**Kick-off: four-axis SCARA robot arm, 10 kg class**

Builders of assembly and packing cells ask us for a floor-standing SCARA that picks, sorts and palletises small goods. Their own technicians install and repair it. We plan 500 a year.

**Work**
- Reach 800 mm, lift stroke 330 mm, payload 10 kg. It also presses parts home with 250 N.
- The shaft end that carries the tool works from 100 mm above to 180 mm below the mounting face.
- Swing at least ±125° at the shoulder and ±130° at the elbow; tool turn at least ±300°.
- Lightly loaded: 9 m/s at the tool in the plane, 1 m/s in lift, 1,500°/s in tool turn.
- Repeatability in the plane within 0.03 mm.
- Two shifts a day in dry halls, 5 to 40 °C, no washing down.

**Fit**
- Existing plinths have a top of 320 x 220 mm, four M10 bolts at 170 x 160 mm, and two 8 mm dowels 126 mm apart, 6 mm behind the front bolts.
- The guard's roof is 1,000 mm above the mounting face.
- Two people lift the robot into place: 42 kg at most.
- Tool holders clamp on a 25 mm h7 shaft end at least 40 mm long, with an 18 mm bore through it.
- The tool needs a 15-pin signal socket on the arm, two 6 mm air lines and one of 4 mm, at up to 0.59 MPa.
- The existing cabinet holds four 200 V servo amplifiers for 1,750 W of motors in all, and a 24 V supply. Two cables join it to the robot.

**Safety and service**
- The load must not sink when power fails, and must be releasable by hand at the arm.
- End stops must hold with 10 kg at top speed, as ISO 10218-1 asks. Wiring follows IEC 60204-1.
- A worn set of moving cables must be exchanged on site without soldering or crimping.

**Means**
We machine, weld, form sheet and paint in house. Outside we have forges, extruders, moulders, foundries, rubber and gear makers, a plating shop and electronics assemblers.

The designer's answer:

**What the brief asks of the joints**

The stretched arm sets the shoulder's load: 10 kg at 800 mm is 6.4 kg m², and about 13 kg m² with the arms (estimate). At the elbow the payload gives 10 × 0.375² = 1.4 kg m², and about 2.2 with the forearm (estimate). Pressing with 250 N puts 250 × 0.375 = 94 N m on the elbow's bearing and 200 N m on the shoulder's.

**Arms and joints**

1. **Two links of 425 and 375 mm, the forearm on top.** The inner arm is a flat beam, 58 mm thick, between pedestal and forearm. The shaft's tip travels from 129 mm above the mounting face to 201 mm below it, which covers the heights asked for.

2. **Strain wave reducers at shoulder and elbow.** At 800 mm, 0.03 mm is only 8 arc seconds. A planetary gearbox with one arc minute of backlash would already lose 0.23 mm. Hat-type units, size 32 and size 25, bring their own crossed roller bearings. With the flexspline held, the ratio is 51.

3. **The elbow motor sits on the elbow.** A belt from the shoulder would save 1.3 kg × 0.425² = 0.23 kg m², under 4% of the payload's share, and would put its stretch into the tool's position.

4. **Motors against torque.**
   - Shoulder: 750 W, 2.39 × 51 = 122 N m, so the reducer's 76 N m rated and 216 N m peak govern. The peak accelerates the stretched arm at about 17 rad/s².
   - Elbow: 400 W, 1.27 × 51 = 65 N m, against the reducer's 39 rated and 98 peak.
   - With the elbow square, 10 kg swung at 450°/s loads the elbow with 10 × 0.425 × 0.375 × 7.85² = 98 N m before the forearm counts. The controller therefore holds the shoulder to 350°/s in that pose.

**Lift and turn on one shaft**

5. **A hollow ball screw spline shaft, 25 mm across with an 18 mm bore.** It is both the lift and the tool seat, and leaves 50 mm free below its collar. A separate screw beside a spline would need a carriage travelling 330 mm above the forearm.

6. **Lift drive.** A 400 W motor turns the screw nut through 30 and 54 teeth. On the 25 mm lead, 250 N asks 1.0 N m at the nut and 0.55 N m at the motor, which is rated at 1.27. The drive's 750 N peak would put 750 × 0.375 = 281 N m on the elbow's bearing, above the 258 that it bears, so the controller must hold the thrust to about 600 N.

7. **Tool turn in two belt stages, 15.6 to 1.** One stage from an 18-tooth pinion of 5 mm pitch would need 280 teeth, a wheel 446 mm across in a forearm 134 mm wide. The 200 W motor gives 0.64 × 15.6 = 10 N m before losses. At the 20 N m peak the second belt pulls 20 / 0.0446 = 450 N of the 560 it bears.

8. **Spring-applied brakes on both shaft motors.** Shaft and payload weigh 111 N, which asks 0.25 N m of the lift brake's 1.3. The second brake keeps the load from spiralling down through the spline. Shoulder and elbow turn in a level plane and have no brake. A button on the forearm releases the brakes. On the cabinet's 24 V alone it would be dead in a power failure, so each robot needs a battery pack of sixteen lithium AA cells, 16 × 1.5 = 24 V, kept beside it. The pack isn't in the model yet. With the cabinet switched off, the pack plugs into the base's power socket in place of the cabinet's cable and feeds only the 24 V pins. The two coils take 2 × 0.3 = 0.6 A, so its 3 Ah last about five hours. With the cabinet's cable out, the motors' windings are open and don't slow the load, so its 111 N must be held or propped before the button is pressed.

**Cables outside the joints**

9. **An arching conduit.** The wave generators and motor shafts fill the joints' centres. Hollow joints would need motors set aside and another belt each. The 1,000 mm under the guard leaves room for an arch from a rigid riser behind the shoulder to the forearm's top.

10. **A harness that unplugs.** In the base its leads, apart from the earth wire and the air tubes, end in nine latched plugs. The widest is 19.6 mm over its corners and passes the 26 mm bore of riser and fittings. Slit rubber inserts at both ends take the pull off the plugs.

**Stopping at the ends**

11. **Rubber first, metal behind it.** The shoulder's pads sit on a cast wedge, the elbow's on a steel stud. Each pad takes about 5 J (estimate). At 645°/s the loaded forearm carries ½ × 2.2 × 11.3² = 140 J, so the stud has a 16 mm neck that bends and is then exchanged from below. On the shaft, clamped collars meet 8 mm rubber buffers 1 mm past the stroke.

**Making 500 a year**

- **Base, inner arm, forearm frame:** A356-T6 sand castings, milled at the seats and painted. Milling them from solid would turn most of the block to chips. Casting asks for draft, and for a sand core in the base. The frame's elbow seat and spline bore are finished in one set-up, so that the axes are parallel.
- **Forearm cover:** moulded ABS, 3 mm thick. Vacuum forming couldn't make the sleeve inside its shaft opening.
- **Nose cover, motor adapters, riser, bearing spacer:** turned 6061. The nose is solid because it leads the upper stop's blow into the frame.
- **Screw nut plate, idler carrier:** milled 6061, for bearing seats and dowel holes.
- **Large pulleys:** turned from toothed 6061 bar, with laser-cut flanges rolled on.
- **Collars, idler shaft, elbow stop:** turned steel.
- **Motor plates, bracket, panels:** laser-cut steel sheet, bent where needed.
- **Shoulder cap, arm's bottom plate:** laser-cut 5052 sheet, the cap's edge turned.
- **Pads and buffers:** nitrile, cut from sheet and tube.
- **Two circuit boards:** FR4, etched and populated outside.
- **Bought:** motors, reducers, ball screw spline, belts, small pulleys, bearings, seals, connectors, fittings and, still to be added to the parts, the battery pack for the brakes.

**Assembly and service**

1. Screw the riser into the base. Build the shoulder drive, lower it into the base, and add the reducer.
2. Screw on the inner arm, then its grease plug and cap.
3. Fit stop and elbow drive to the forearm frame, set it on the arm, screw it from below, and close the arm's underside.
4. Fit the spline nut, the idler and its belt, then the shaft with its screw nut and plate on two dowels.
5. Fit both shaft motors and tension the belts with the screws in their plates and in the idler carrier.
6. Fit the cable bracket and user panel, connect the harness in the open forearm, lower the cover over its free end, and fit the nose and collars.
7. Draw the harness through conduit and riser, plug it in behind the connector plate, and close the base.
8. Set the zeros by the notches; test earth, brakes, their release on the battery pack, and repeatability.

Grease ports open under the shoulder cap and the arm's bottom plate. The elbow port also reaches the coupling's end screw, so that the motor lifts out alone.

**Check against the brief**

| Target | Verdict |
|---|---|
| Reach, stroke | Met: 425 + 375 = 800 mm; 330 mm |
| 10 kg payload | Only at speeds that the controller lowers by payload and pose, and with the lift's thrust limited. At 350°/s the payload asks 10 × 0.425 × 0.375 × 6.11² = 59 of the elbow's 98 N m; the forearm's share is to be worked out, and the shoulder bearing confirmed as below |
| 250 N press | Lift drive and elbow bearing (94 of 258 N m) suffice; shoulder bearing, at 200 N m here and about 580 when the lift accelerates with 600 N (estimate), to be confirmed with its supplier |
| Working heights | Met: +129 to −201 mm at the shaft's tip |
| Swing and turn | The joints reach ±140°, ±145° and ±360°; the leads then twist by up to 285° along the conduit, to be tested |
| Speeds | 10.5 m/s, 1.18 m/s and 1,694°/s by ratio; the elbow motor must run at 5,480 rpm and the lift's at 5,590 while the tool turns too, to be tested |
| 0.03 mm repeatability | To be tested |
| Two shifts, 5 to 40 °C | Conduit flex life and motor heating to be tested |
| Plinth | Met: 277 x 190 mm over sockets; bolts and dowels match |
| 1,000 mm height | About 760 mm with the arm forward; about 830 mm (estimate) when the span shrinks to 319 mm at full swing; to be tested |
| 42 kg | Met: 37 kg |
| Tool seat and services | Met: 50 mm of 25 h7 for the 40 asked, 18 mm bore; 15-pin socket; two 6 mm air lines and one of 4 mm, with push-in fittings, which commonly bear 1 MPa |
| Cabinet | Met: 750 + 400 + 400 + 200 = 1,750 W, two cables |
| Load held, hand release | Holding met: it asks 0.25 of 1.3 N m. The button on the forearm works on the cabinet's 24 V; release in a power failure stays open until the battery pack is designed in |
| End stops, ISO 10218-1 | **Missed at the shoulder:** a full-speed crash dents wedge and arm. Elbow stud and shaft stops to be tested, the lower collar once it has a snap ring; the tool's turn has no mechanical stop, and the standard asks for limits on the three main axes only |
| IEC 60204-1 | Earth pin leads by 1.5 mm; bonding to be tested. The inner arm, which holds nothing live, is earthed only through the reducers and needs a strap if that fails |
| Cable exchange | No soldering: plugs, push-in air fittings, screwed earth terminals, and a user socket that comes with its leads. Drawing all the plugs through the 26 mm bore is to be tested |

The elbow stud is sacrificial; the buyer must still be asked whether a stop that is exchanged after a crash will do. The lower shaft collar holds by clamping friction alone. One M6 screw at 10 kN gives at best about 2π × 0.12 × 10 = 7.5 kN (estimate), but a buffer that takes 33 J in 4 mm pushes back with up to 23 kN. The collar therefore needs a snap ring like the upper one's, and its slip load must be tested too. The shoulder stop must also change before release. It must take a full-speed crash, ½ × 13 × 7.85² = 400 J and the motor's push on top, and still leave the ±125° of swing asked. From there to the wedge at 141° lie 16°, or 0.28 rad. A stop that yields on the way must push back with at least 400 / 0.28 + 216 = 1,650 N m, which is 14 kN on the arm's flank at the pads' lever of 117 mm. The yielding part, its seat on the base and the arm wall that meets it have to be worked out. The model doesn't have this stop yet.

design.py (build123d, millimetres) builds the pieces and their assembly, and ends with product, the parts list, where each made piece names the folder of its shop programs. Its other words: bodies: what moves as one, the first standing still; joins: how the copies of a body hold; joints: a tree, each at 0 in the pose drawn; stops: copies that meet at the end of a range; couples: gears, screws, belts and cables; cables: drawn only; order: each copy with the way it comes from, and how far; show: about six seconds of the product at work; stands: false if it is held, hung or bolted down; mounted: what a wall, door or bench holds; edge: stands at a table's edge; carries: the load of its use; yearly: how many are made in a year; spec: the ratings, loads, sizes and flows of such a product; drives: what moves each axis; tools: tool points with their payload; unit: two parts of one bought reducer or screw. Part 1 of 4:

FILE: design.py
"""Four-axis SCARA robot: 800 mm reach, 330 mm stroke, 10 kg payload.

Each link is drawn on its own joint's axis, +x toward the next joint, with heights from the mounting face.
"""
import functools
import itertools
import math
from collections import namedtuple

from build123d import *


# ---- Axes
ARM_L, FORE_L, STROKE, LEAD = 425, 375, 330, 25
J1_LIMIT, J2_LIMIT, J4_LIMIT, OVERRUN = 140, 145, 360, 1  # the hard stops lie OVERRUN degrees past the limits
J1_POSE, J2_POSE = -25.5, -60
DRAFT, COVER_DRAFT = 1, 2
PITCH = {3: 0.5, 4: 0.7, 5: 0.8, 6: 1.0, 10: 1.5}
CLEAR = {3: 3.4, 4: 4.5, 5: 5.5, 6: 6.6}
RUN_OUT = 3  # pitches of core hole under a blind thread
DEPTH = {"J1 ring": 12.5, "connector plate": 10, "earth": 10, "motor": 9.5, "cap": 10, "belly": 8, "J2 ring": 11.5, "spline nut": 11.5, "nose": 8.5,
         "plates": 12.5, "carrier": 10.5, "bracket": 11, "cover": 8, "idler": 12, "pinion": 11, "plug post": 10, "range": 20}  # of the blind threads
SINK = {3: 6.9, 4: 9.2}  # countersinks for ISO 10642 heads
KEYWAY, KEY_SEAT = {5: 2.3, 6: 2.8}, {5: 3.0, 6: 3.5}  # depths in hub and shaft by the key's width, DIN 6885
FIT = 0.03  # play of a pilot in its seat, taken off the pilot
SEAT_PLAY, FLANGE_PLAY, MOTOR_PLAY = 0.12, 0.04, 0.02  # of an adapter in its casting, and of a reducer and a motor in their adapter
COAT = 0.06  # room for the paint under a cover's rim
LEAD_IN = 0.5
EDGE_BREAK = 0.3  # the castings' cut edges that a hand meets are broken by so much

# ---- Joint drives: strain wave units of the hat type, servo motors, adapter flanges
Reducer = namedtuple("Reducer", "size od outer_pcd m hat hat_bore ring race bore spline_z length spline_od inner_pcd pitch_d hub seal seal_ring spline_ring end_m key_l")
Motor = namedtuple("Motor", "watts side corner flange length pilot pcd m shaft shaft_l key brake", defaults=[0])
J1_GEAR = Reducer(32, 142, 132, 5, 3.6, 108, 26, 118, 88, 28, 42, 110, 100, 81.3, 36, 30, 114, 85, 6, 20)
J2_GEAR = Reducer(25, 110, 102, 4, 3.0, 82, 22, 89.5, 68, 24, 34, 85, 77, 63.5, 28, 24, 88, 66, 5, 12)
J1_MOTOR = Motor(750, 80, 52, 8, 120, 70, 90, 6, 19, 35, 6)
J2_MOTOR = Motor(400, 60, 40.5, 8, 91, 50, 70, 5, 14, 30, 5)
J3_MOTOR = J2_MOTOR._replace(length=119, brake=28)  # J3 and J4 have a spring-applied brake between winding and encoder
J4_MOTOR = J3_MOTOR._replace(watts=200, length=100, shaft=11, key=0)
ROLLER = 3.6  # half the diagonal of a crossed roller
GEAR_RATIO = 51  # 50 to 1, with the flexspline held and the circular spline as the output
OUTER_SCREWS, INNER_SCREWS = 12, 16
PILOT_H, ENCODER_L, PLUG_H = 3, 22, 9
ADAPTER_T, ADAPTER_RIM, ADAPTER_RIM_H, PILOT_DEPTH, SEAL_W, SEAL_TIGHT = 13, 3, 3, 3.5, 7, 0.2
ADAPTER_FLOOR = 1.8  # keeps the grease out of the threads of the motor's screws
KEY_WAY_OUT = 3  # room round the shaft in the adapter, through which a motor's key is drawn out
OLDHAM_T, OLDHAM_TONGUE, OLDHAM_FLOAT = 4, (5, 2), 0.3  # the wave generator's coupling lets its cam centre itself in the gear
PORT_THREAD, PORT_THREAD_L, PORT_COLLAR, PORT_RING, PORT_SINK = 18, 12, (23, 4), (18.2, 22, 1.5), (25, 6.5)  # grease ports on both axes, DIN 908 on DIN 7603 rings
GROOVE_W, GROOVE_DEPTH = 2.7, 1.5  # for O-rings of 2 mm cord, ISO 3601
J1_GEAR_Z, J2_GEAR_Z = 177, 245

# ---- Base
FOOT_FRONT, FOOT_REAR, FOOT_HALF, FOOT_T, FOOT_CORNER = 80, -180, 95, 14, 5
FOOT_RELIEF_HALF, FOOT_RELIEF = 55, 1.5
FOOT_BOLT_X, FOOT_BOLT_Y, FOOT_BOLT_D = (64, -106), 80, 11  # for four M10 bolts
FOOT_DOWEL, FOOT_DOWEL_D = (58, 63), 8
SPOT_X, SPOT_H, SPOT_IN, SPOT_Z = ((50, 90), (-190, -92)), 8, 69, 13.4  # lands under the bolts' heads, milled into the drafted foot
COLUMN_R, HEAD_R, SWELL_Z, BASE_TOP = 76, 82, (116, 130), 180
FOOT_BLEND, SWELL_BLENDS, BASE_EDGE, REAR_EDGE = 8, (25, 15), 2, 1.5
BOX_HALF, BOX_BLEND, CORE_BLEND = 64, 20, 24  # the connector box behind the column
BASE_WALL, BASE_FLOOR, LEDGE_Z, BASE_BORE, REAR_WALL = 12, 15, 144, 112, 8
WINDOW_HALF, WINDOW_Z, WINDOW_R = 46, (30, 156), 8
EARTH_X, EARTH_Z, EARTH_SPOT = -82, 149, 12  # the base's own earth screw, in the ledge behind the motor
WEDGE_TOP, WEDGE_HALF, WEDGE_TIP, WEDGE_CORNER = 194, 28, 3, 4  # the shoulder's stop, on the box behind the column
Pad = namedtuple("Pad", "length height t")
J1_PAD, J2_PAD = Pad(28, 11, 3), Pad(16, 11, 5)  # 90 Shore A, each takes 5 J
RISER_X, RISER_D, RISER_BORE, RISER_TOP = -160, 35, 26, 396.5
RISER_FOOT, RISER_HEX, RISER_HEX_H = 39, 36, 24  # the foot, with its spanner flats, stands back from the wedge's flanks, so that the arm can't reach it
RISER_CUP, RISER_FLARE, RISER_MOUTH = 43, (350, 368), 1
RISER_THREAD, RISER_THREAD_L, FITTING_THREAD, FITTING_THREAD_L, FINE = 32, 14, 36, 12, 1.5  # conduit threads, EN 60423
FITTING_D, FITTING_NECK, FITTING_H, FITTING_STEP, FITTING_CAP, CONDUIT_D = 44.5, 41, 41.5, 18.5, 7, 35

# ---- Harness: each lead's diameter, and its radius and angle in the rubber inserts that grip it at both ends of the conduit
BUNDLE = {"J2 power": (6, 9.7, 180), "J2 encoder": (4.5, 9.7, 221), "J3 power": (6, 9.7, 100), "J3 encoder": (4.5, 9.7, 140), "J4 power": (6, 9.7, 262), "J4 encoder": (4.5, 9.7, 302),
          "brakes": (4, 3.9, 135), "earth": (2.5, 4.4, 220), "user 1": (5, 3.5, 30), "user 2": (4, 4, 290), "air 1": (6, 9.7, 342), "air 2": (6, 9.7, 56), "air 3": (4, 9.7, 19)}
INSERT_D, INSERT_L, INSERT_TIGHT = 29, 14, 1.2
TERMINAL_T, TERMINAL_L, LOCK_WASHER_T, EARTH_STUD_L = 0.8, 16, 0.5, 12
# The harness is a unit of its own: in the base its leads end in latched plugs, no two kinds of which mate; the widest, 20 over its corners, passes the riser's bore
Plug = namedtuple("Plug", "ways pitch")
PLUG_KINDS = {"Motor": Plug(4, 4.2), "Encoder": Plug(8, 3), "Brake": Plug(4, 3), "User": Plug(10, 3), "Small user": Plug(6, 3)}
HARNESS_PLUGS = {"J2 power": ("Motor", -31, 47), "J3 power": ("Motor", -13, 47), "J4 power": ("Motor", -8, 63), "J2 encoder": ("Encoder", 8.5, 47), "J3 encoder": ("Encoder", 30, 47),
                 "J4 encoder": ("Encoder", 18, 63), "brakes": ("Brake", -11, 79), "user 1": ("User", -30.5, 79), "user 2": ("Small user", -26.5, 63)}
PLUG_WALL, PLUG_EAR, RECEPTACLE_HALF, PLUG_BACK = 1.3, 1.7, 12, 20
PLUG_PANEL_T, PLUG_PANEL_HALF, PLUG_PANEL_Z, PLUG_PANEL_STEP, PLUG_POSTS, PLUG_POST_L = 1.5, 44.5, (38, 71, 87), -2, [(-40.5, 59), (40.5, 59)], 60

# ---- Connector plate on the base's rear; places are (y, z)
REAR_T, REAR_HALF, REAR_Z = 3, 62, (19, 171)
REAR_SCREWS = [(y, z) for y in (-57.5, 57.5) for z in (25, 95, 165)]
SOCKET_AT, SOCKET_D, SOCKET_HOLES = [(-20, 49), (20, 49)], 24, 25
EARTH_PIN_LEAD = 1.5  # the power socket's earth pin makes first and breaks last, IEC 60204-1
REAR_AIR, REAR_DSUB = [(4, 76), (37, 76), (20.5, 76)], (-24, 105)
REAR_EARTH = [(-40, 70), (-40, 81), (-40, 92)]  # a stud each for the supply's, the forearm's and the base's earth wire
CELL_BOX_AT, CELL_BOX_SCREWS = (0, 133), [(-33, 133), (33, 133)]
CELL_BOARD_AT, CELL_BOARD, CELL_BOARD_HOLES = (21, 101), (46, 30), [(-19, 0), (19, 0)]
CELL_PLUGS = {"cell 1": (-7, 10), "cell 2": (7, 10), "encoders": (0, -10)}
BOARD_T, BOARD_LIFT, PORT_D = 1.6, 10, 12
DSUB_SHELL, DSUB_CUT, DSUB_SCREWS = (27.5, 10.7), (28.2, 11.4), 33.3  # D-sub size A, 15 ways, IEC 60807; its shell keeps the nuts from turning
DSUB_FLANGE_T, DSUB_FACE, DSUB_BACK, SCREW_LOCK = 0.8, 6.2, 10, (4.75, 4.8, 6)  # a screw lock's flats, height and stud

# ---- Inner arm
ARM_Z0, ARM_Z1, ARM_R1, ARM_R2, ARM_EDGE = 182, 240, 83, 61, 2  # radii at the underside
CAP_D, CAP_Z, CAP_T, CAP_PCD, CAP_CROWN = 150, 237, 5, 62, 14
J1_ROOM, J2_ROOM, SPLINE_SEAT = 146, 112, 4
J1_HEAD_Z, J1_HEAD_D, J2_HEAD_Z, J2_HEAD_ROOM = 231, 9.5, 196, 90
ARM_WALL, ARM_ROOF, ARM_RIB, ARM_NODES = 8, 8, 6, (92, 160, 228, 296, 364)  # diagonal ribs from wall to wall
BELLY_T, BELLY_INSET, BELLY_GAP, BELLY_START = 3, 4, 0.4, 90
BELLY_SCREWS = [(160, -65), (296, -58), (228, 61.5), (368, 36), (368, -36), (97, 68.5), (97, -68.5), (ARM_L + 51, 0)]
MARK_W, MARK_H, MARK_DEPTH = 4, 3, 4  # zero notches
RANGE_M, RANGE_R, RANGE_ANGLES = 10, 95, (30, 45)  # the head of a cap screw in one of these holes meets the base's box, and limits J1 to 100 or 85 degrees on that side

# ---- Forearm frame
FRAME_Z0, SEAM_Z, PARTING_Z, FORE_R1, FORE_R2, FRAME_EDGE = 242, 304, 272, 67, 55, 3
CHIN_Z, CHIN_R, BELLY_Z = 236, 45, 245  # between the elbow's boss and the chin the underside lies higher
ELBOW_BOSS, CHIN_RUN_OUT, BELLY_BLEND = (74, 90), 85, 50
BADGE_X, BADGE_HALF, BADGE_Z, BADGE_STOCK = 431, 16, (260, 286), 2
STOP_X, STOP_HEAD, STOP_HEAD_Z = 134, 24, (228, 241)  # so that J2 has its range
STOP_FLAT_Z, STOP_FLAT_ROOT, STOP_TIP = 243, 2, 1  # a flat on each side carries a pad
# The stud's neck is the weakest link: it yields at 10 kN and takes 140 J by bending 20 degrees, with 18 kN, which the frame bears; it is exchanged from below
STOP_NECK, STOP_NECK_Z, STOP_ROOT = 16, 249, 3
STOP_FLANGE, STOP_FLANGE_Z, STOP_M, STOP_PCD, STOP_ANGLES = 48, (266, 274), 6, 36, (40, 130)  # its four screws fit one way only
STOP_BOSS, STOP_BOSS_TOP, STOP_BOSS_BLEND = 64, 286, 3
FRAME_WALL, FLOOR_Z, RIM_Z, DECK_Z, DECK_R, DECK_BORE = 6.5, 250, 306, 276, 63.5, 88
TAB_Z, TAB_W, TAB_T = 317, 16, 9
COVER_SCREW_X, COVER_SCREW_Z, REAR_SCREW_Z = (6, 145, 304), 310, 313
POST_AT, POST_L = (46, 31), 150
LEDGE_TOP, LEDGE_HALF, LEDGE_Y, PLATE_SCREW = 331, 24, (38, 53), (16, 45)
PILLAR_TOP, PILLAR_SCREW_X, PILLAR_SCREW_Y = 339, (307.5, 328.5), 44.5
# Each pillar runs out along the wall in two ribs, clear of the idler's wheel and of the belt; 6.3 kN at the screw nut puts 55 MPa in it
PILLAR_FACE = [(294, 47.5), (310, 33.5), (352, 45.5)]
DOWEL_D, DOWEL_L = 4, 16  # two dowels set the screw nut on the spline nut's axis
DOWEL_SLOT_L, DOWEL_SLOT_DEPTH = 5, 9  # the nut plate takes one in a hole and the other in a slot that points at it
CARRIER_Z, CARRIER_PAD = 263, (22, 21, 40)
IDLER_RELIEF, IDLER_RELIEF_Z = (46, 40), 249  # milled into the floor, under the idler's shaft and its carrier's boss
SPLINE_Z, SPLINE_BOSS = 266, 78

# ---- Covers
COVER_WALL, COVER_TOP, COVER_EDGE = 3, 475, 4
COVER_CORNER = COVER_WALL / 2  # rounds the corners inside
SLOPE, WAIST_Z, WAIST_R1, WAIST_R2 = 0.25, 410, 60, 42.5  # the upper walls lean in by SLOPE from these radii
ROOF = [(436, 325), (289, 411), (-80, 462)]
CREASE, CREASE_STEP = [(-75, 413), (122, 406), (440, 315)], 3.5
HUMP = [(80, COVER_TOP), (115, 472.5), (150, 463)]
HUMP_PLAN, HUMP_FOOT, HUMP_EDGE, HUMP_BLEND = [(60, 59), (146, 36)], 440, 3, 4
CONE_TOP, CONE_FOOT, CONE_R, CONE_BLEND, CONE_BORE, FITTING_HOLE = 400, 325, 31.5, 6, 53, 45.5
SLEEVE_Z, SLEEVE_T, SLEEVE_ROOT = 367, 1.5, 0.4
NOSE = [(44.5, CHIN_Z), (41.5, 228), (39, 223), (30, 214), (27, 206), (25, 198)]
NOSE_BLENDS = (30, 8, 12, 30)
NOSE_ROOM, NOSE_FLOOR, NOSE_BORE, NOSE_RECESS, NOSE_SPIGOT = 48, 210, 28, 46, (55.9, 5)
NOSE_SCREW_R, NOSE_SCREW_Z, NOSE_POCKET, NOSE_MARK = 35, 233, 6.5, 2
PANEL_X, PANEL_HALF, PANEL_T, PANEL_LIFT = (25.5, 78.5), 33, 1.5, 5
PANEL_SCREWS = [(x, y) for x in (30, 74) for y in (-29, 29)]
BUTTON_AT, LAMP_AT, PANEL_AIR, PANEL_DSUB = (36, 17), (36, 0), [(36, -17), (53, 17), (53, -17)], (69, 0)

# ---- Ball screw spline
SHAFT_D, SHAFT_BORE, SHAFT_Z, THREAD_Z, THREAD_TURNS = 25, 18, (129, 734), 212, 20  # tool seat 25 h7
COLLAR_D, COLLAR_H, COLLAR_SLIT, COLLAR_Z = 50, 15, 1.5, 179
CLAMP_M, CLAMP_R, CLAMP_SEAT, CLAMP_POCKET = 6, 17, 6, 10.5
SNAP_WIRE, SNAP_GROOVE, SNAP_ROOM = 2, 23, (27.2, 3.5)  # the upper collar encloses a snap ring DIN 7993 A 25, so that it can't leave the shaft
# The buffers, 90 Shore A, are met OVERTRAVEL past each end of the stroke; one takes 15 J in 3 mm, and 33 J in 4 mm with 23 kN
BUFFER_D, BUFFER_BORE, BUFFER_T, OVERTRAVEL = 42, 28, 8, 1
NUT_BODY, NUT_BODY_L, NUT_FLANGE, NUT_FLANGE_T, NUT_PCD = 56, 24, 72, 6, 64
NUT_PILOT, NUT_FACE, NUT_FACE_PCD, SCREW_NUT_L, SPLINE_NUT_L = 43.5, 14, 36, 55, 67
NUT_PLATE_T, NUT_PLATE_R, NUT_PLATE_HALF, NUT_PLATE_REAR = 16, 37, 49, 300

# ---- Belt drives: pitch, width, teeth of the small and the large pulley and of the belt, height of its middle
Belt = namedtuple("Belt", "pitch width small large teeth z")
LIFT_BELT = Belt(3, 15, 30, 54, 232, 321.5)  # pulls 130 N at the peak, and bears 300
ROLL_BELT_1 = Belt(3, 9, 20, 100, 130, 307)  # 140 N of 180
ROLL_BELT_2 = Belt(5, 20, 18, 56, 82, 288)  # 450 N of 560, with 7 teeth in mesh
Tooth = namedtuple("Tooth", "land back depth r root tip")  # the land lies under the pitch line; radii of a belt's tooth, of its root and of a pulley's tips
TOOTH = {3: Tooth(0.38, 0.9, 1.14, 0.89, 0.35, 0.35), 5: Tooth(0.57, 1.3, 1.93, 1.48, 0.6, 0.6)}  # 3GT and 5GT
TOOTH_PLAY, BELT_FLOAT = 0.04, 1
PULLEY_WEB, PULLEY_POCKET = 6, 44
FLANGE_T, FLANGE_RISE, FLANGE_SLIP, LIP_T, STAKE = 1, 2.1, 0.2, 1.5, 0.7  # a flange lies on a lip of its pulley, which is rolled over it
LIP_BORE = {LIFT_BELT: PULLEY_POCKET, ROLL_BELT_1: 86, ROLL_BELT_2: 75}
WHEEL_HOLE, WHEEL_PCD = 18, 64  # a key reaches the carrier's screws through these holes
PINION_HALF, PINION_BOSS, IDLER_D, IDLER_COLLAR, IDLER_PILOT = 13.5, 24, 12, 16, 5
WHEEL_SCREW_PCD = 18  # six M3 screws clamp the wheel to the pinion and hold 18 N m, of which 6.4 are asked; the shaft only centres them
BEARING_OD, BEARING_W, BEARING_Z, CLIP_T = 28, 8, (253, 263.5), 1.2  # 6001-2RS, circlip DIN 472
CARRIER_D, CARRIER_ENDS, CARRIER_T, CARRIER_X, CARRIER_HALF = 36, (251, 274.5), 6, (-36, 24), 37
CARRIER_LIP, CARRIER_LIP_Z, CARRIER_TENSION = 8, 253, (28, 257.5)  # two screws in the lip push on the frame's pads
PLATE_T, PLATE_HALF, PLATE_TAB, PLATE_TAB_H, PLATE_BEND_R = 4, (32, 52), 13, 22, 4
TENSION_Z, TENSION_L, SLOT_TRAVEL = 319, 20, 4
SPACER_OD, SPACER_BORE = 27.9, 24

# ---- Cable bracket
BRACKET_T, BRACKET_LEG_X, BRACKET_HEEL, BRACKET_LEG_HALF, BRACKET_HALF, BRACKET_FRONT = 2.5, -34, -57, 19, 35.5, 81
BRACKET_SCREWS = [(-51, -10), (-51, 10)]
BRACKET_WINDOW = (28.5, 76.5, 24.5)
BRAKE_BOARD_Z, BRAKE_BOARD, BRAKE_BOARD_HOLES, BRACKET_EARTH_Z = 410, (36, 56), [(0, -24), (0, 24)], 370
BRAKE_PLUGS = {"harness": (0, 14), "J3 brake": (-9, -15), "J4 brake": (0, -15), "button": (9, -3), "lamp": (9, -15)}


def pitch_r(belt, teeth):
    return teeth * belt.pitch / (2 * math.pi)


def span(belt):
    """The distance between the pulleys' axes at which the belt is taut."""
    r1, r2, c = pitch_r(belt, belt.small), pitch_r(belt, belt.large), belt.teeth * belt.pitch / 2
    for _ in range(30):
        a = math.asin((r2 - r1) / c)
        c = (belt.teeth * belt.pitch - math.pi * (r1 + r2) - 2 * a * (r2 - r1)) / (2 * math.cos(a))
    return round(c, 2)


def lean(height, degrees=DRAFT):
    return height * math.tan(math.radians(degrees))


def polar(r, degrees):
    return r * math.cos(math.radians(degrees)), r * math.sin(math.radians(degrees))


def circle(pcd, count, start=0.0, at=(0, 0)):
    return [(at[0] + x, at[1] + y) for x, y in (polar(pcd / 2, start + 360 * k / count) for k in range(count))]


def corners(x, y, at=0.0):
    return [(at + i * x, j * y) for i, j in ((1, 1), (-1, 1), (-1, -1), (1, -1))]


def outer_holes(gear):
    return circle(gear.outer_pcd, OUTER_SCREWS, 180 / OUTER_SCREWS)


def inner_holes(gear, at=(0, 0)):
    return circle(gear.inner_pcd, INNER_SCREWS, 180 / INNER_SCREWS, at)


def motor_holes(motor):
    return circle(motor.pcd, 4, 45)


LIFT_X = FORE_L - span(LIFT_BELT)
IDLER_X = FORE_L - span(ROLL_BELT_2)
ROLL_X = IDLER_X - span(ROLL_BELT_1)
MOTOR_Z = LEDGE_TOP + PLATE_T
PINION_Z, WHEEL_Z = ROLL_BELT_2.z - PINION_HALF, ROLL_BELT_2.z + PINION_HALF
WHEEL_TOP = WHEEL_Z + ROLL_BELT_1.width + 2 * BELT_FLOAT
LIFT_RECESS = LIFT_BELT.z + LIFT_BELT.width / 2 + BELT_FLOAT - (PILLAR_TOP - NUT_FACE)  # how deep each nut sits in its pulley
ROLL_RECESS = SPLINE_Z + NUT_FACE - (ROLL_BELT_2.z - ROLL_BELT_2.width / 2 - BELT_FLOAT)
BUFFER_Z = (COLLAR_Z + COLLAR_H + OVERTRAVEL, PILLAR_TOP + SCREW_NUT_L - NUT_FACE)
SNAP_Z = SHAFT_Z[1] - SNAP_ROOM[1] + SNAP_WIRE / 2
BRACKET_Z = TAB_Z + POST_L
PANEL_Z = BRACKET_Z + BRACKET_T + PANEL_LIFT
ARM_TAPER = math.degrees(math.asin((ARM_R1 - ARM_R2) / ARM_L))
FORE_TAPER = math.degrees(math.asin((FORE_R1 - FORE_R2) / FORE_L))
SEAM_INSET = lean(SEAM_Z - PARTING_Z)
TAB_INSET = round(SEAM_INSET + COVER_WALL + lean(TAB_Z - SEAM_Z, COVER_DRAFT), 1)
J1_FLANK = 180 - J1_LIMIT - OVERRUN + ARM_TAPER  # of the stop wedges, from their centre line
J2_FLANK = 180 - J2_LIMIT - OVERRUN - ARM_TAPER
J1_REACH = ARM_R1 - lean(2) + J1_PAD.t  # from the joint's axis to a wedge's flank
J2_REACH = ARM_R2 - lean(STOP_HEAD_Z[0] - ARM_Z0) + J2_PAD.t
FOOT_BOLTS = [(x, s * FOOT_BOLT_Y) for x in FOOT_BOLT_X for s in (-1, 1)]
FOOT_DOWELS = [(FOOT_DOWEL[0], s * FOOT_DOWEL[1]) for s in (-1, 1)]
CAP_SCREWS = circle(CAP_PCD, 3, 180)
PLATE_SCREWS = [p for x in (LIFT_X, ROLL_X) for p in corners(*PLATE_SCREW, x)]
PILLAR_SCREWS = [(x, s * PILLAR_SCREW_Y) for x in PILLAR_SCREW_X for s in (-1, 1)]
PILLAR_DOWELS = [(sum(PILLAR_SCREW_X) / 2, s * PILLAR_SCREW_Y) for s in (-1, 1)]
NUT_PLATE_HOLE, NUT_PLATE_SLOT = [(x - FORE_L, y) for x, y in PILLAR_DOWELS]
RANGE_HOLES = [polar(RANGE_R, s * angle) for angle in RANGE_ANGLES for s in (-1, 1)]
STOP_HOLES = [polar(STOP_PCD / 2, s * angle) for angle in STOP_ANGLES for s in (-1, 1)]
STOP_SCREWS = [(STOP_X + x, y) for x, y in STOP_HOLES]
WHEEL_SCREWS = circle(WHEEL_SCREW_PCD, 6)
CARRIER_SCREW = polar(WHEEL_PCD / 2, 60)
CARRIER_SCREWS = corners(*CARRIER_SCREW, IDLER_X)
POSTS = [(POST_AT[0], s * POST_AT[1]) for s in (-1, 1)]
NUT_HOLES, PULLEY_HOLES, WHEEL_HOLES = circle(NUT_PCD, 6, 30), circle(NUT_FACE_PCD, 4), circle(WHEEL_PCD, 6)
NUT_SCREWS = [(FORE_L + x, y) for x, y in NUT_HOLES]
NOSE_HOLES = circle(2 * NOSE_SCREW_R, 2)
NOSE_SCREWS = [(FORE_L + x, y) for x, y in NOSE_HOLES]
SUB = Mode.SUBTRACT


# ---------------------------------------------------------------- Features that many pieces use
def rod(d, z0, z1, at=((0, 0),), mode=Mode.ADD):
    """Upright cylinders between two heights."""
    with Locations(*[(x, y, (z0 + z1) / 2) for x, y in at]):
        Cylinder(d / 2, abs(z1 - z0), mode=mode)


def block(x0, x1, y0, y1, z0, z1, mode=Mode.ADD):
    with Locations(((x0 + x1) / 2, (y0 + y1) / 2, (z0 + z1) / 2)):
        Box(abs(x1 - x0), abs(y1 - y0), abs(z1 - z0), mode=mode)


def upward(points, z):
    """Places on a face that looks up."""
    return [Pos(x, y, z) for x, y in points]


def downward(points, z):
    return [Pos(x, y, z) * Rot(180, 0, 0) for x, y in points]


def facing(point, way):
    return Plane(origin=point, z_dir=way).location


def drilled(places, d, depth):
    with Locations(*places):
        Cylinder(d / 2, depth, align=(Align.CENTER, Align.CENTER, Align.MAX), mode=SUB)


def tapped(places, m, depth):
    """Blind threads, with the core hole that runs on under them."""
    drilled(places, m, depth)
    drilled(places, m - PITCH[m], depth + RUN_OUT * PITCH[m])


def countersunk(places, m, depth):
    with Locations(*places):
        CounterSinkHole(CLEAR[m] / 2, SINK[m] / 2, depth, 90)


def seat(d, mouth, floor, at=(0, 0)):
    """A bore with a lead-in at its mouth."""
    way, r = math.copysign(LEAD_IN, floor - mouth), d / 2
    turned([(0, mouth), (r + LEAD_IN, mouth), (r, mouth + way), (r, floor), (0, floor)], at, SUB)


def turned(profile, at=(0, 0), mode=Mode.ADD):
    """The profile of (radius, height), revolved about an upright axis."""
    with BuildSketch(Plane.XZ.offset(-at[1])) as section:
        Polygon(*counter_clockwise([(at[0] + r, z) for r, z in profile]), align=None)
    revolve(section.sketch, Axis((*at, 0), (0, 0, 1)), mode=mode)


def counter_clockwise(points):
    area = sum(a[0] * b[1] - b[0] * a[1] for a, b in zip(points, [*points[1:], points[0]]))
    return points if area > 0 else points[::-1]


def prism(points, z0, z1, r=0.0, taper=0.0, mode=Mode.ADD):
    """An outline with corners of radius r, raised from z0 to z1; taper narrows it on the way."""
    with BuildSketch(Plane.XY.offset(z0)) as outline:
        Polygon(*counter_clockwise(points), align=None)
        if r:
            fillet(outline.vertices(), r)
    extrude(outline.sketch, abs(z1 - z0), dir=(0, 0, z1 - z0), taper=taper, mode=mode)


def rectangle(x0, x1, y0, y1):
    return [(x0, y0), (x1, y0), (x1, y1), (x0, y1)]


def link_outline(length, r1, r2, z):
    """Two round ends and their tangents."""
    a = math.degrees(math.acos((r1 - r2) / length))
    (x1, y1), (x2, y2) = polar(r1, a), polar(r2, a)
    with BuildSketch(Plane.XY.offset(z)) as outline:
        with BuildLine():
            ThreePointArc((x1, y1), (-r1, 0), (x1, -y1))
            Line((x1, -y1), (length + x2, -y2))
            ThreePointArc((length + x2, -y2), (length + r2, 0), (length + x2, y2))
            Line((length + x2, y2), (x1, y1))
        make_face()
    return outline.sketch.face()


def link_body(length, r1, r2, z0, z1, slope):
    """A link whose walls lean in by slope on the way from z0 to z1."""
    face = link_outline(length, r1, r2, z0)
    return Solid.extrude_taper(face if z1 > z0 else -face, Vector(0, 0, z1 - z0), math.degrees(math.atan(slope)))


def at_height(shape, z):
    return shape.edges().filter_by(lambda e: abs(e.bounding_box().min.Z - z) < 0.01 and abs(e.bounding_box().max.Z - z) < 0.01)


def flank_x(reach, flank, y):
    """Where a stop wedge's flank is y from its centre line."""
    return (reach + y * math.cos(math.radians(flank))) / math.sin(math.radians(flank))


def side_place(x, side, z, inset):
    """A place on the forearm's flank, facing out."""
    way = Vector(*polar(1, side * (90 - FORE_TAPER)))
    along = Vector(*polar(x, -side * FORE_TAPER))
    return facing(way * (FORE_R1 - inset) + along + Vector(0, 0, z), way)


def fore_half(x, inset=0.0):
    return (FORE_R1 - inset - x * math.sin(math.radians(FORE_TAPER))) / math.cos(math.radians(FORE_TAPER))


def cover_screw_places(inset):
    return [side_place(x, side, COVER_SCREW_Z, inset) for side in (1, -1) for x in COVER_SCREW_X]


def rear_screw_place(inset):
    return facing((inset - FORE_R1, 0, REAR_SCREW_Z), (-1, 0, 0))


def cover_holes(inset):
    """The thread and the place of each screw that holds the cover."""
    return [(4, place) for place in cover_screw_places(inset)] + [(3, rear_screw_place(inset))]


def zero_notch(r, z0, z1):
    """In the left rim of a link, r from its own joint's axis."""
    with BuildSketch(Plane.XY.offset(z0)) as notch:
        with Locations((0, r)):
            SlotOverall(2 * MARK_DEPTH, MARK_W, rotation=90)
    extrude(notch.sketch, z1 - z0, mode=SUB)


def rear_places(points, x):
    """Places (y, z) on a face of the base that looks to the rear."""
    return [Plane(origin=(x, y, z), x_dir=(0, -1, 0), z_dir=(-1, 0, 0)).location for y, z in points]


# ---------------------------------------------------------------- Base
def base_outline(r, half, rear, z, blend):
    """The round column with the connector box behind it."""
    with BuildSketch(Plane.XY.offset(z)) as outline:
        Circle(r)
        with Locations((rear / 2, 0)):
            Rectangle(-rear, 2 * half)
        fillet(outline.vertices().filter_by(lambda v: abs(abs(v.Y) - half) < 0.01 and v.X > rear + 1), blend)
    return outline.sketch.face()


def base_wedge():
    tip, heel = (-flank_x(J1_REACH, J1_FLANK, y) for y in (WEDGE_TIP, WEDGE_HALF))
    with BuildSketch(Plane.XY.offset(BASE_TOP)) as wedge:
        Polygon((FOOT_REAR, -WEDGE_HALF), (heel, -WEDGE_HALF), (tip, -WEDGE_TIP), (tip, WEDGE_TIP), (heel, WEDGE_HALF), (FOOT_REAR, WEDGE_HALF), align=None)
        fillet(wedge.vertices().filter_by(lambda v: v.X > FOOT_REAR + 1), WEDGE_CORNER)
    return wedge.sketch.face()


@functools.cache
def base_skin(stock=0.0):
    """Column, box and foot; the casting parts on y = 0. With stock, it runs on past the faces that are milled."""
    front, rear, half = FOOT_FRONT + stock, FOOT_REAR - stock, FOOT_HALF + stock
    low, top, run_on = FOOT_T / 2, BASE_TOP + stock, 20
    with BuildPart() as skin:
        with BuildSketch(Plane.XZ) as column:
            with BuildLine():
                FilletPolyline((COLUMN_R, low), (COLUMN_R, SWELL_Z[0]), (HEAD_R, SWELL_Z[1]), (HEAD_R, top), radius=SWELL_BLENDS)
                Polyline((HEAD_R, top), (0, top), (0, low), (COLUMN_R, low))
            make_face()
        revolve(column.sketch.moved(Rot(0, 0, 180)), Axis.Z)
        block(rear - run_on / 2, 0, -BOX_HALF, BOX_HALF, low, top)
        fillet(skin.edges().filter_by(lambda e: abs(abs(e.center().Y) - BOX_HALF) < 0.01 and e.center().X > -HEAD_R and e.bounding_box().size.Z > 1), BOX_BLEND)
        with BuildSketch(Plane.YZ.offset(rear - run_on)) as section:
            edge = FOOT_T - lean(stock)
            Polygon((-half, -stock), (half, -stock), (half, edge), (0, FOOT_T + lean(FOOT_HALF)), (-half, edge), align=None)
        extrude(section.sketch, front - rear + 2 * run_on)
        root = skin.edges().filter_by(lambda e: FOOT_T < e.center().Z < FOOT_T + 2 and e.bounding_box().size.Y > 0.1 or FOOT_T + 0.3 < e.center().Z < FOOT_T + 1)
        fillet(root.filter_by(lambda e: rear - run_on / 2 + 1 < e.center().X < COLUMN_R + 0.1), FOOT_BLEND)
        block(front, front + 2 * run_on, -half - 1, half + 1, -10, SWELL_Z[0] / 2, SUB)
        block(rear - 2 * run_on, rear, -half - 1, half + 1, -10, top + 10, SUB)
    return skin.part


@functools.cache
def base_room():
    """What the sand core leaves hollow"""
    r, half, rear = COLUMN_R - BASE_WALL, BOX_HALF - BASE_WALL, FOOT_REAR + REAR_WALL
    with BuildPart() as room:
        extrude(base_outline(r, half, rear, BASE_FLOOR, CORE_BLEND), BASE_TOP - BASE_WALL - BASE_FLOOR)
        rod(2 * HEAD_R + 4, LEDGE_Z, BASE_TOP, mode=SUB)
        for z in (BASE_FLOOR, BASE_TOP - BASE_WALL):
            fillet(at_height(room.part, z).filter_by(lambda e: e.center().X > rear + 1), 4)
        with BuildSketch(Plane.YZ.offset(rear + 1)) as window:
            with Locations((0, sum(WINDOW_Z) / 2)):
                RectangleRounded(2 * WINDOW_HALF, WINDOW_Z[1] - WINDOW_Z[0], WINDOW_R)
        extrude(window.sketch, -40)
    return room.part


def make_base():
    seat_z = J1_GEAR_Z - ADAPTER_T
    with BuildPart() as base:
        add(base_skin())
        fillet(base.edges().filter_by(Axis.Z).filter_by(lambda e: abs(e.center().Y) > FOOT_HALF - 1), FOOT_CORNER)
        extrude(base_wedge(), WEDGE_TOP - BASE_TOP)
        fillet(at_height(base.part, BASE_TOP).filter_by(lambda e: e.center().X > FOOT_REAR + 1), BASE_EDGE)
        add(base_room(), mode=SUB)
        block(FOOT_REAR, FOOT_FRONT, -FOOT_RELIEF_HALF, FOOT_RELIEF_HALF, 0, FOOT_RELIEF, SUB)
        for (x0, x1), side in itertools.product(SPOT_X, (-1, 1)):
            with BuildSketch(Plane.XZ.offset(-side * SPOT_IN)) as land:
                with Locations(((x0 + x1) / 2, SPOT_Z + SPOT_H / 2)):
                    SlotOverall(x1 - x0, SPOT_H)
            extrude(land.sketch, FOOT_HALF - SPOT_IN, dir=(0, side, 0), mode=SUB)
        rear = base.faces().sort_by(Axis.X)[0].outer_wire()
        fillet(rear.edges().filter_by(lambda e: FOOT_T + 1 < e.center().Z < WEDGE_TOP - 1), REAR_EDGE)
        drilled(downward(FOOT_BOLTS, 0), FOOT_BOLT_D, FOOT_T + 2)
        drilled(downward(FOOT_DOWELS, 0), FOOT_DOWEL_D, FOOT_T + 3)
        seat(J1_GEAR.od + 2 * ADAPTER_RIM, BASE_TOP, seat_z)
        rod(BASE_BORE, LEDGE_Z - 1, seat_z, mode=SUB)
        tapped(upward(outer_holes(J1_GEAR), seat_z), J1_GEAR.m, DEPTH["J1 ring"])
        for d, depth in ((RISER_THREAD, RISER_THREAD_L + 2), (RISER_THREAD - FINE, WEDGE_TOP - BASE_TOP + BASE_WALL + 1)):
            drilled(upward([(RISER_X, 0)], WEDGE_TOP), d, depth)
        tapped(rear_places(REAR_SCREWS, FOOT_REAR), 4, DEPTH["connector plate"])
        drilled(rear_places([(0, EARTH_Z)], EARTH_X - 4), EARTH_SPOT, 4)
        tapped(rear_places([(0, EARTH_Z)], EARTH_X), 4, DEPTH["earth"])
        zero_notch(HEAD_R, BASE_TOP - MARK_H, BASE_TOP)
    return base.part


def make_stop_pad(size):
    with BuildPart() as pad:
        prism(corners(size.length / 2, size.height / 2), 0, size.t, 1.5)
    return pad.part


def make_riser():
    """Threaded into the base; the conduit's fitting screws into its cup."""
    with BuildPart() as riser:
        turned(riser_outside() + riser_inside()[::-1])
        with PolarLocations(RISER_HEX / 2 + 5, 6):
            with Locations((0, 0, RISER_HEX_H / 2 + 2)):
                Box(10, RISER_CUP, RISER_HEX_H + 6, mode=SUB)
    return riser.part


def riser_outside():
    r, foot, cup, top, thread = RISER_D / 2, RISER_FOOT / 2, RISER_CUP / 2, RISER_TOP - WEDGE_TOP, RISER_THREAD / 2
    flare = [z - WEDGE_TOP for z in RISER_FLARE]
    return [(thread - 1, -RISER_THREAD_L), (thread, 1 - RISER_THREAD_L), (thread, -3), (thread - 1.2, -3), (thread - 1.2, 0), (foot, 0), (foot, RISER_HEX_H - 4),
            (r, RISER_HEX_H + 4), (r, flare[0]), (cup, flare[1]), (cup, top - LEAD_IN), (cup - LEAD_IN, top)]


def riser_inside():
    bore, top, thread = RISER_BORE / 2, RISER_TOP - WEDGE_TOP, FITTING_THREAD / 2
    floor, relief = top - FITTING_THREAD_L - 6, top - FITTING_THREAD_L - 2
    return [(bore + RISER_MOUTH, -RISER_THREAD_L), (bore, RISER_MOUTH - RISER_THREAD_L), (bore, floor), (thread + 0.2, floor), (thread + 0.2, relief), (thread, relief), (thread, top)]


# ---------------------------------------------------------------- Inner arm
@functools.cache
def arm_skin():
    with BuildPart() as skin:
        add(link_body(ARM_L, ARM_R1, ARM_R2, ARM_Z0, ARM_Z1, lean(1)))
        fillet(at_height(skin.part, ARM_Z1), ARM_EDGE)
    return skin.part


def arm_half(x, inset=0.0):
    return (ARM_R1 - inset - x * math.sin(math.radians(ARM_TAPER))) / math.cos(math.radians(ARM_TAPER))


@functools.cache
def arm_pockets(stock=0.0):
    """The bays between the diagonal ribs, open to the underside"""
    nodes = [(x, (-1) ** k * arm_half(x, ARM_WALL)) for k, x in enumerate(ARM_NODES)]
    first, last = (nodes[0][0], -nodes[0][1]), (nodes[-1][0], -nodes[-1][1])
    with BuildPart() as pockets:
        for bay in [(first, *nodes[:2]), *(nodes[k:k + 3] for k in range(len(nodes) - 2)), (*nodes[-2:], last)]:
            prism(inset_triangle(bay, ARM_RIB / 2 - lean(stock, 2 * DRAFT)), ARM_Z0 - stock, ARM_Z1 - ARM_ROOF, 7, 2 * DRAFT)
        fillet(at_height(pockets.part, ARM_Z1 - ARM_ROOF), 3)
    return pockets.part


def inset_triangle(points, by):
    sides = [math.dist(points[k - 1], points[k - 2]) for k in range(3)]
    centre = [sum(s * p[i] for s, p in zip(sides, points)) / sum(sides) for i in (0, 1)]
    half = sum(sides) / 2
    keep = 1 - by / math.sqrt(math.prod(half - s for s in sides) / half)
    return [tuple(c + (v - c) * keep for c, v in zip(centre, p)) for p in points]


def belly_outline(inset, z):
    with BuildSketch(Plane.XY.offset(z)) as outline:
        add(link_outline(ARM_L, ARM_R1 - inset, ARM_R2 - inset, 0))
        with Locations((BELLY_START + inset - BELLY_INSET, 0)):
            Rectangle(300, 300, align=(Align.MAX, Align.CENTER), mode=SUB)
        fillet(outline.vertices().group_by(Axis.X)[0], 11 - inset + BELLY_INSET)
    return outline.sketch.face()


def make_inner_arm():
    shoulder, elbow, at = J1_GEAR_Z + J1_GEAR.length, J2_GEAR_Z - J2_GEAR.length, (ARM_L, 0)
    with BuildPart() as arm:
        add(arm_skin())
        add(arm_pockets(), mode=SUB)
        # Shoulder: the reducer stands in the room, its circular spline in the seat
        seat(J1_ROOM, ARM_Z0, shoulder - SPLINE_SEAT)
        seat(J1_GEAR.spline_od, shoulder - SPLINE_SEAT, shoulder)
        rod(CAP_D, CAP_Z, ARM_Z1, mode=SUB)
        drilled(upward(inner_holes(J1_GEAR), CAP_Z), J1_HEAD_D, CAP_Z - J1_HEAD_Z)
        drilled(upward(inner_holes(J1_GEAR), CAP_Z), CLEAR[J1_GEAR.m], CAP_Z - shoulder)
        tapped(upward(CAP_SCREWS, CAP_Z), 4, DEPTH["cap"])
        drilled(upward([(0, 0)], CAP_Z), *PORT_SINK)
        rod(PORT_THREAD, shoulder, CAP_Z, mode=SUB)
        zero_notch(ARM_R1, ARM_Z0, ARM_Z0 + MARK_H)
        tapped(downward(RANGE_HOLES, ARM_Z0), RANGE_M, DEPTH["range"])
        # Elbow: the same, upside down; its port also gives a key the end screw, so that the motor lifts out alone
        rod(J2_ROOM, elbow + SPLINE_SEAT, ARM_Z1, [at], SUB)
        seat(J2_GEAR.spline_od, elbow + SPLINE_SEAT, elbow, at)
        rod(J2_HEAD_ROOM, ARM_Z0, J2_HEAD_Z, [at], SUB)
        rod(CLEAR[J2_GEAR.m], J2_HEAD_Z, elbow, inner_holes(J2_GEAR, at), SUB)
        rod(PORT_THREAD, J2_HEAD_Z, elbow, [at], SUB)
        extrude(belly_outline(BELLY_INSET, ARM_Z0), BELLY_T, mode=SUB)
        tapped(downward(BELLY_SCREWS, ARM_Z0 + BELLY_T), 3, DEPTH["belly"])
        block(ARM_L - MARK_W / 2, ARM_L + MARK_W / 2, J2_ROOM / 2 - 1, ARM_R2 + 1, ARM_Z1 - MARK_H, ARM_Z1, SUB)
    return arm.part


def cap_crown():
    """The arc of (radius, height) in which the cap's top falls to the arm's."""
    r = CAP_D / 2 - 0.2
    with BuildLine() as crown:
        TangentArc((r - CAP_CROWN, CAP_T), (r, ARM_Z1 - CAP_Z), tangent=(1, 0))
    return crown.line


def make_shoulder_cap():
    crown = cap_crown()
    with BuildPart() as cap:
        with BuildSketch(Plane.XZ) as section:
            with BuildLine():
                add(crown)
                Polyline(crown @ 1, ((crown @ 1).X, 0), (0, 0), (0, CAP_T), crown @ 0)
            make_face()
        revolve(section.sketch, Axis.Z)
        countersunk(upward(CAP_SCREWS, CAP_T), 4, CAP_T)
    return cap.part


def make_belly_plate():
    """Closes the arm's underside"""
    with BuildPart() as plate:
        extrude(belly_outline(BELLY_INSET + BELLY_GAP, 0), BELLY_T)
        countersunk(downward(BELLY_SCREWS, 0), 3, BELLY_T)
    return plate.part


# ---------------------------------------------------------------- Forearm frame
def hollow_out(x, *profile):
    """Takes away all that lies under a blended profile of (radius, height) round one of the forearm's axes."""
    reach, low = 0.6 * FORE_L, CHIN_Z - 5
    with BuildSketch(Plane.XZ) as section:
        with BuildLine():
            FilletPolyline(*profile, (reach, BELLY_Z), radius=BELLY_BLEND)
            Polyline((reach, BELLY_Z), (reach, low), (0, low), (0, profile[0][1]), profile[0])
        make_face()
    revolve(section.sketch.moved(Pos(x, 0, 0)), Axis((x, 0, 0), (0, 0, 1)), mode=SUB)


@functools.cache
def frame_skin():
    """The tub from the underside to the rim, with the chin and the badge on its nose."""
    with BuildPart() as skin:
        add(link_body(FORE_L, FORE_R1, FORE_R2, PARTING_Z, CHIN_Z - 1, lean(1)))
        hollow_out(0, (1, FRAME_Z0), (ELBOW_BOSS[0], FRAME_Z0), (ELBOW_BOSS[1], BELLY_Z))
        hollow_out(FORE_L, (CHIN_R, CHIN_Z), (CHIN_RUN_OUT, BELLY_Z))
        fillet(rim(skin.part, -1), FRAME_EDGE)
        add(link_body(FORE_L, FORE_R1, FORE_R2, PARTING_Z, RIM_Z, lean(1)))
        for z in BADGE_Z:
            prism(rectangle(BADGE_X - 10, BADGE_X + BADGE_STOCK, -BADGE_HALF, BADGE_HALF), PARTING_Z, z, 1.5, DRAFT)
    return skin.part


def stand(plan, top, stock, r=4):
    """A drafted boss from the floor up to its top, where it has this outline."""
    with BuildPart() as boss:
        prism(plan, FLOOR_Z - 1, top + stock, r)
        draft(boss.faces().filter_by(lambda f: abs(f.normal_at().Z) < 0.5), Plane.XY.offset(top), DRAFT)
    add(boss.part)


def pillar_plan(side):
    back = [(x, fore_half(x, FRAME_WALL)) for x, _ in (PILLAR_FACE[-1], PILLAR_FACE[0])]
    return [(x, side * y) for x, y in PILLAR_FACE + back]


def idler_relief():
    with BuildSketch(Plane.XY.offset(IDLER_RELIEF_Z)) as relief:
        with Locations((IDLER_X, 0)):
            SlotOverall(*IDLER_RELIEF)
    return relief.sketch.face()

@functools.cache
def frame_casting(stock=0.0):
    """The frame as cast: stock lies on the bosses' tops."""
    with BuildPart() as hollow:
        add(link_body(FORE_L, FORE_R1 - FRAME_WALL, FORE_R2 - FRAME_WALL, RIM_Z, FLOOR_Z, lean(1)))
        fillet(at_height(hollow.part, FLOOR_Z), 3)
    with BuildPart() as frame:
        add(frame_skin())
        add(hollow.part, mode=SUB)
        turned([(0, FLOOR_Z - 1), (DECK_R + 0.5, FLOOR_Z - 1), (DECK_R, DECK_Z - 10), (DECK_R - 7, DECK_Z), (0, DECK_Z)])
        turned([(0, FLOOR_Z - 1), (SPLINE_BOSS / 2 + 0.5, FLOOR_Z - 1), (SPLINE_BOSS / 2 - lean(stock), SPLINE_Z + stock), (0, SPLINE_Z + stock)], (FORE_L, 0))
        turned([(0, FLOOR_Z - 1), (STOP_BOSS / 2 + lean(STOP_BOSS_TOP - FLOOR_Z + 1), FLOOR_Z - 1), (STOP_BOSS / 2, STOP_BOSS_TOP), (0, STOP_BOSS_TOP)], (STOP_X, 0))
        fillet(frame.edges(Select.NEW), STOP_BOSS_BLEND)
        stand(rectangle(TAB_INSET + 0.5 - FORE_R1, -DECK_BORE / 2 - 1.5, -17, 17), TAB_Z, stock, 2.5)
        for s in (-1, 1):
            stand(rectangle(POST_AT[0] - 6, POST_AT[0] + 6, s * (POST_AT[1] - 6), s * (POST_AT[1] + 6)), TAB_Z, stock, 5)
            for x, _ in PLATE_SCREWS[::4] + PLATE_SCREWS[1::4]:  # posts under the motor plates, tied to the wall
                half = LEDGE_HALF - PLATE_SCREW[0]
                stand(rectangle(x - half, x + half, s * LEDGE_Y[0], s * LEDGE_Y[1]), LEDGE_TOP, stock)
                stand(rectangle(x - half, x + half, s * PLATE_SCREW[1], s * side_place(x, 1, 0, FRAME_WALL / 2).position.Y), RIM_Z + 1, 0, 1.5)
            stand(pillar_plan(s), PILLAR_TOP, stock, 1.5)
            stand(rectangle(IDLER_X - CARRIER_PAD[0], IDLER_X + CARRIER_PAD[0], s * CARRIER_PAD[1], s * CARRIER_PAD[2]), CARRIER_Z, stock)
        for _, place in cover_holes(1):  # tabs for the cover's screws, milled back to the rebate
            out, at = Plane(place).z_dir, place.position
            across = out.cross(Vector(0, 0, 1)) * (TAB_W / 2)
            outline = [at + across, at - across, at - across - out * (TAB_T + 4.5), at + across - out * (TAB_T + 4.5)]
            prism([(p.X, p.Y) for p in outline], FLOOR_Z - 1, TAB_Z - 1.5, 3, DRAFT)
    return frame.part


def make_forearm_frame():
    seat_z, nose = J2_GEAR_Z + ADAPTER_T, (FORE_L, 0)
    with BuildPart() as frame:
        add(frame_casting())
        with BuildSketch(Plane.XY.offset(SEAM_Z)) as rebate:
            add(link_outline(FORE_L, FORE_R1 + 5, FORE_R2 + 5, 0))
            add(link_outline(FORE_L, FORE_R1 - TAB_INSET, FORE_R2 - TAB_INSET, 0), mode=SUB)
        extrude(rebate.sketch, PILLAR_TOP - SEAM_Z, mode=SUB)
        seat(J2_GEAR.od + 2 * ADAPTER_RIM, FRAME_Z0, seat_z)
        rod(DECK_BORE, seat_z, DECK_Z + 1, mode=SUB)
        tapped(downward(outer_holes(J2_GEAR), seat_z), J2_GEAR.m, DEPTH["J2 ring"])
        seat(STOP_FLANGE, BELLY_Z, STOP_FLANGE_Z[1], (STOP_X, 0))
        rod(STOP_M, STOP_FLANGE_Z[1], STOP_BOSS_TOP, STOP_SCREWS, SUB)
        extrude(idler_relief(), FLOOR_Z - IDLER_RELIEF_Z, mode=SUB)
        seat(NUT_BODY, SPLINE_Z, CHIN_Z, nose)
        tapped(upward(NUT_SCREWS, SPLINE_Z), 4, DEPTH["spline nut"])
        tapped(downward(NOSE_SCREWS, CHIN_Z), 3, DEPTH["nose"])
        tapped(upward(PLATE_SCREWS, LEDGE_TOP) + upward(PILLAR_SCREWS, PILLAR_TOP), 5, DEPTH["plates"])
        drilled(upward(PILLAR_DOWELS, PILLAR_TOP), DOWEL_D, DOWEL_L / 2)
        drilled(upward(PILLAR_DOWELS, PILLAR_TOP), DOWEL_D - 0.2, DOWEL_L / 2 + 2)
        tapped(upward(CARRIER_SCREWS, CARRIER_Z), 5, DEPTH["carrier"])
        tapped(upward(POSTS + BRACKET_SCREWS, TAB_Z), 4, DEPTH["bracket"])
        for m, place in cover_holes(TAB_INSET):
            tapped([place], m, DEPTH["cover"])
        block(BADGE_X, BADGE_X + BADGE_STOCK, -BADGE_HALF, BADGE_HALF, *BADGE_Z, SUB)
        zero_notch(FORE_R1, FRAME_Z0, FRAME_Z0 + MARK_H)
    return frame.part


def stop_outside():
    """The line of (radius, height) from the stud's head up to its flange's seat."""
    (tip, shoulder), (under, top), head, neck, r = STOP_HEAD_Z, STOP_FLANGE_Z, STOP_HEAD / 2, STOP_NECK / 2, (STOP_FLANGE - SEAT_PLAY) / 2
    with BuildLine() as outside:
        Polyline((head - LEAD_IN, tip), (head, tip + LEAD_IN), (head, shoulder))
        FilletPolyline((head, shoulder), (neck, STOP_NECK_Z), (neck, under), (r, under), radius=STOP_ROOT)
        Polyline((r, under), (r, top - LEAD_IN), (r - LEAD_IN, top))
    return outside.line


def stop_wedge():
    """What the two flats leave of the head; each lies along the arm's flank where the arm meets it."""
    tip = flank_x(J2_REACH, J2_FLANK, 0) - STOP_X
    with BuildSketch(Plane.XY.offset(STOP_HEAD_Z[0] - 1)) as wedge:
        Polygon((tip, 0), *[(tip + x, y) for x, y in (polar(2 * STOP_HEAD, s * J2_FLANK) for s in (-1, 1))], align=None)
        fillet(wedge.vertices().sort_by(Axis.X)[0], STOP_TIP)
    return wedge.sketch.face()


def make_elbow_stop():
    """Piloted by its flange and screwed into the frame's recess from below."""
    with BuildPart() as cut:
        rod(STOP_FLANGE, STOP_HEAD_Z[0] - 1, STOP_FLAT_Z)
        extrude(stop_wedge(), STOP_FLAT_Z - STOP_HEAD_Z[0] + 1, mode=SUB)
        fillet(at_height(cut.part, STOP_FLAT_Z).filter_by(lambda e: e.length < STOP_FLANGE), STOP_FLAT_ROOT)
    outside = stop_outside()
    with BuildPart() as stud:
        with BuildSketch(Plane.XZ) as section:
            with BuildLine():
                add(outside)
                Polyline(outside @ 1, (0, STOP_FLANGE_Z[1]), (0, STOP_HEAD_Z[0]), outside @ 0)
            make_face()
        revolve(section.sketch, Axis.Z)
        add(cut.part, mode=SUB)
        rod(CLEAR[STOP_M], *STOP_FLANGE_Z, STOP_HOLES, SUB)
    return stud.part


# ---------------------------------------------------------------- Covers
def under(arc, drop, tail=()):
    """All that lies below an arc of (x, z), across the whole forearm."""
    points = [(x, z - drop) for x, z in arc]
    rest = [(x, z - drop) for x, z in tail]
    with BuildSketch(Plane.XZ) as side:
        with BuildLine():
            ThreePointArc(*points)
            last = (rest or points)[-1]
            Polyline(points[-1], *rest, (last[0], SEAM_Z - 20), (points[0][0], SEAM_Z - 20), points[0])
        make_face()
    return extrude(side.sketch, 100, both=True, mode=Mode.PRIVATE)


def rim(solid, way=1):
    """The edges round a body's arched top, or with -1 round its underside."""
    tops = solid.faces().filter_by(lambda f: way * f.normal_at().Z > 0.6)
    edges = [e for f in tops for e in f.edges()]
    return [e for e in edges if sum(e.is_same(other) for other in edges) == 1]


@functools.cache
def cover_body(wall=0.0):
    """The cover's skin, or with wall the room inside it: a skirt up to the crease, leaning walls, an arched roof, the hump and the cone."""
    z0, r1, r2 = SEAM_Z - bool(wall), FORE_R1 - SEAM_INSET - wall, FORE_R2 - SEAM_INSET - wall
    flare, low = lean(SEAM_Z - z0, COVER_DRAFT), SEAM_Z - 2
    skirt = link_body(FORE_L, r1 + flare, r2 + flare, z0, COVER_TOP + 5, lean(1, COVER_DRAFT))
    grow = SLOPE * (WAIST_Z - low) - wall * math.hypot(1, SLOPE)
    upper = link_body(FORE_L, WAIST_R1 + grow, WAIST_R2 + grow, low, COVER_TOP + 5, SLOPE)
    with BuildPart() as shoulder:
        add(skirt)
        add(under(CREASE, 1.3 * wall), mode=Mode.INTERSECT)
        if wall:
            fillet(rim(shoulder.part), COVER_CORNER)
        else:
            chamfer(rim(shoulder.part), CREASE_STEP)
    with BuildPart() as hump:
        (xa, ya), (xb, yb) = HUMP_PLAN
        prism([(-80, wall - ya), (xa, wall - ya), (xb - wall, wall - yb), (xb - wall, yb - wall), (xa, ya - wall), (-80, ya - wall)], HUMP_FOOT, COVER_TOP + 1, 8 - wall / 2, 12)
        add(under([(x - wall * (x > 140), z) for x, z in HUMP[::-1]], wall, [(-80, COVER_TOP)]), mode=Mode.INTERSECT)
    with BuildPart() as cone:
        turned([(0, CONE_FOOT), (CONE_R + SLOPE * (CONE_TOP - CONE_FOOT) - wall, CONE_FOOT), (CONE_R - wall + SLOPE * wall, CONE_TOP - wall), (0, CONE_TOP - wall)], (FORE_L, 0))
        fillet(at_height(cone.part, CONE_TOP - wall), 1 if wall else 2)
    with BuildPart() as body:
        add(under(ROOF, wall * 1.1))
        add(hump.part)
        fillet(body.edges(Select.NEW), HUMP_BLEND + wall / 2)
        add(upper, mode=Mode.INTERSECT)
        add(skirt, mode=Mode.INTERSECT)
        fillet([e for e in rim(body.part) if e.center().Z < HUMP_FOOT], COVER_CORNER if wall else COVER_EDGE)
        fillet([e for e in rim(body.part) if e.bounding_box().min.Z > HUMP[-1][1] - wall], COVER_CORNER if wall else HUMP_EDGE)
        add(cone.part)
        fillet(body.edges(Select.NEW), CONE_BLEND + wall)
        add(shoulder.part)
        if wall:  # the sleeve that closes the shaft's mouth down to the screw nut's bearing
            r = CONE_BORE / 2 + SLEEVE_T
            turned([(0, CONE_TOP), (r, CONE_TOP), (r - lean(CONE_TOP - SLEEVE_Z), SLEEVE_Z), (0, SLEEVE_Z)], (FORE_L, 0), SUB)
            fillet(at_height(body.part, CONE_TOP - wall).sort_by(SortBy.LENGTH)[0], SLEEVE_ROOT)
    return body.part


def shaft_mouth():
    with BuildPart() as mouth:
        turned([(0, CONE_TOP + 1), (CONE_BORE / 2, CONE_TOP + 1), (CONE_BORE / 2 - lean(CONE_TOP + 1 - SLEEVE_Z, 0.6), SLEEVE_Z), (0, SLEEVE_Z)], (FORE_L, 0))
    return mouth.part


def panel_window():
    with BuildPart() as window:
        prism(rectangle(PANEL_X[0] - 0.4, PANEL_X[1] + 0.4, -PANEL_HALF - 0.4, PANEL_HALF + 0.4), COVER_TOP - COVER_WALL - 1, COVER_TOP + 1, 3.4)
    return window.part


def make_forearm_cover():
    with BuildPart() as cover:
        add(cover_body())
        add(cover_body(COVER_WALL), mode=SUB)
        add([shaft_mouth(), panel_window()], mode=SUB)
        drilled(upward([(0, 0)], COVER_TOP), FITTING_HOLE, COVER_WALL + 1)
        for m, place in cover_holes(0):
            drilled([place], CLEAR[m], COVER_WALL + 3)
    return cover.part


def nose_outside():
    """The blended line of (radius, height) from the tip up to the chin."""
    with BuildLine() as outside:
        FilletPolyline(*NOSE[::-1], radius=NOSE_BLENDS[::-1])
    return outside.line
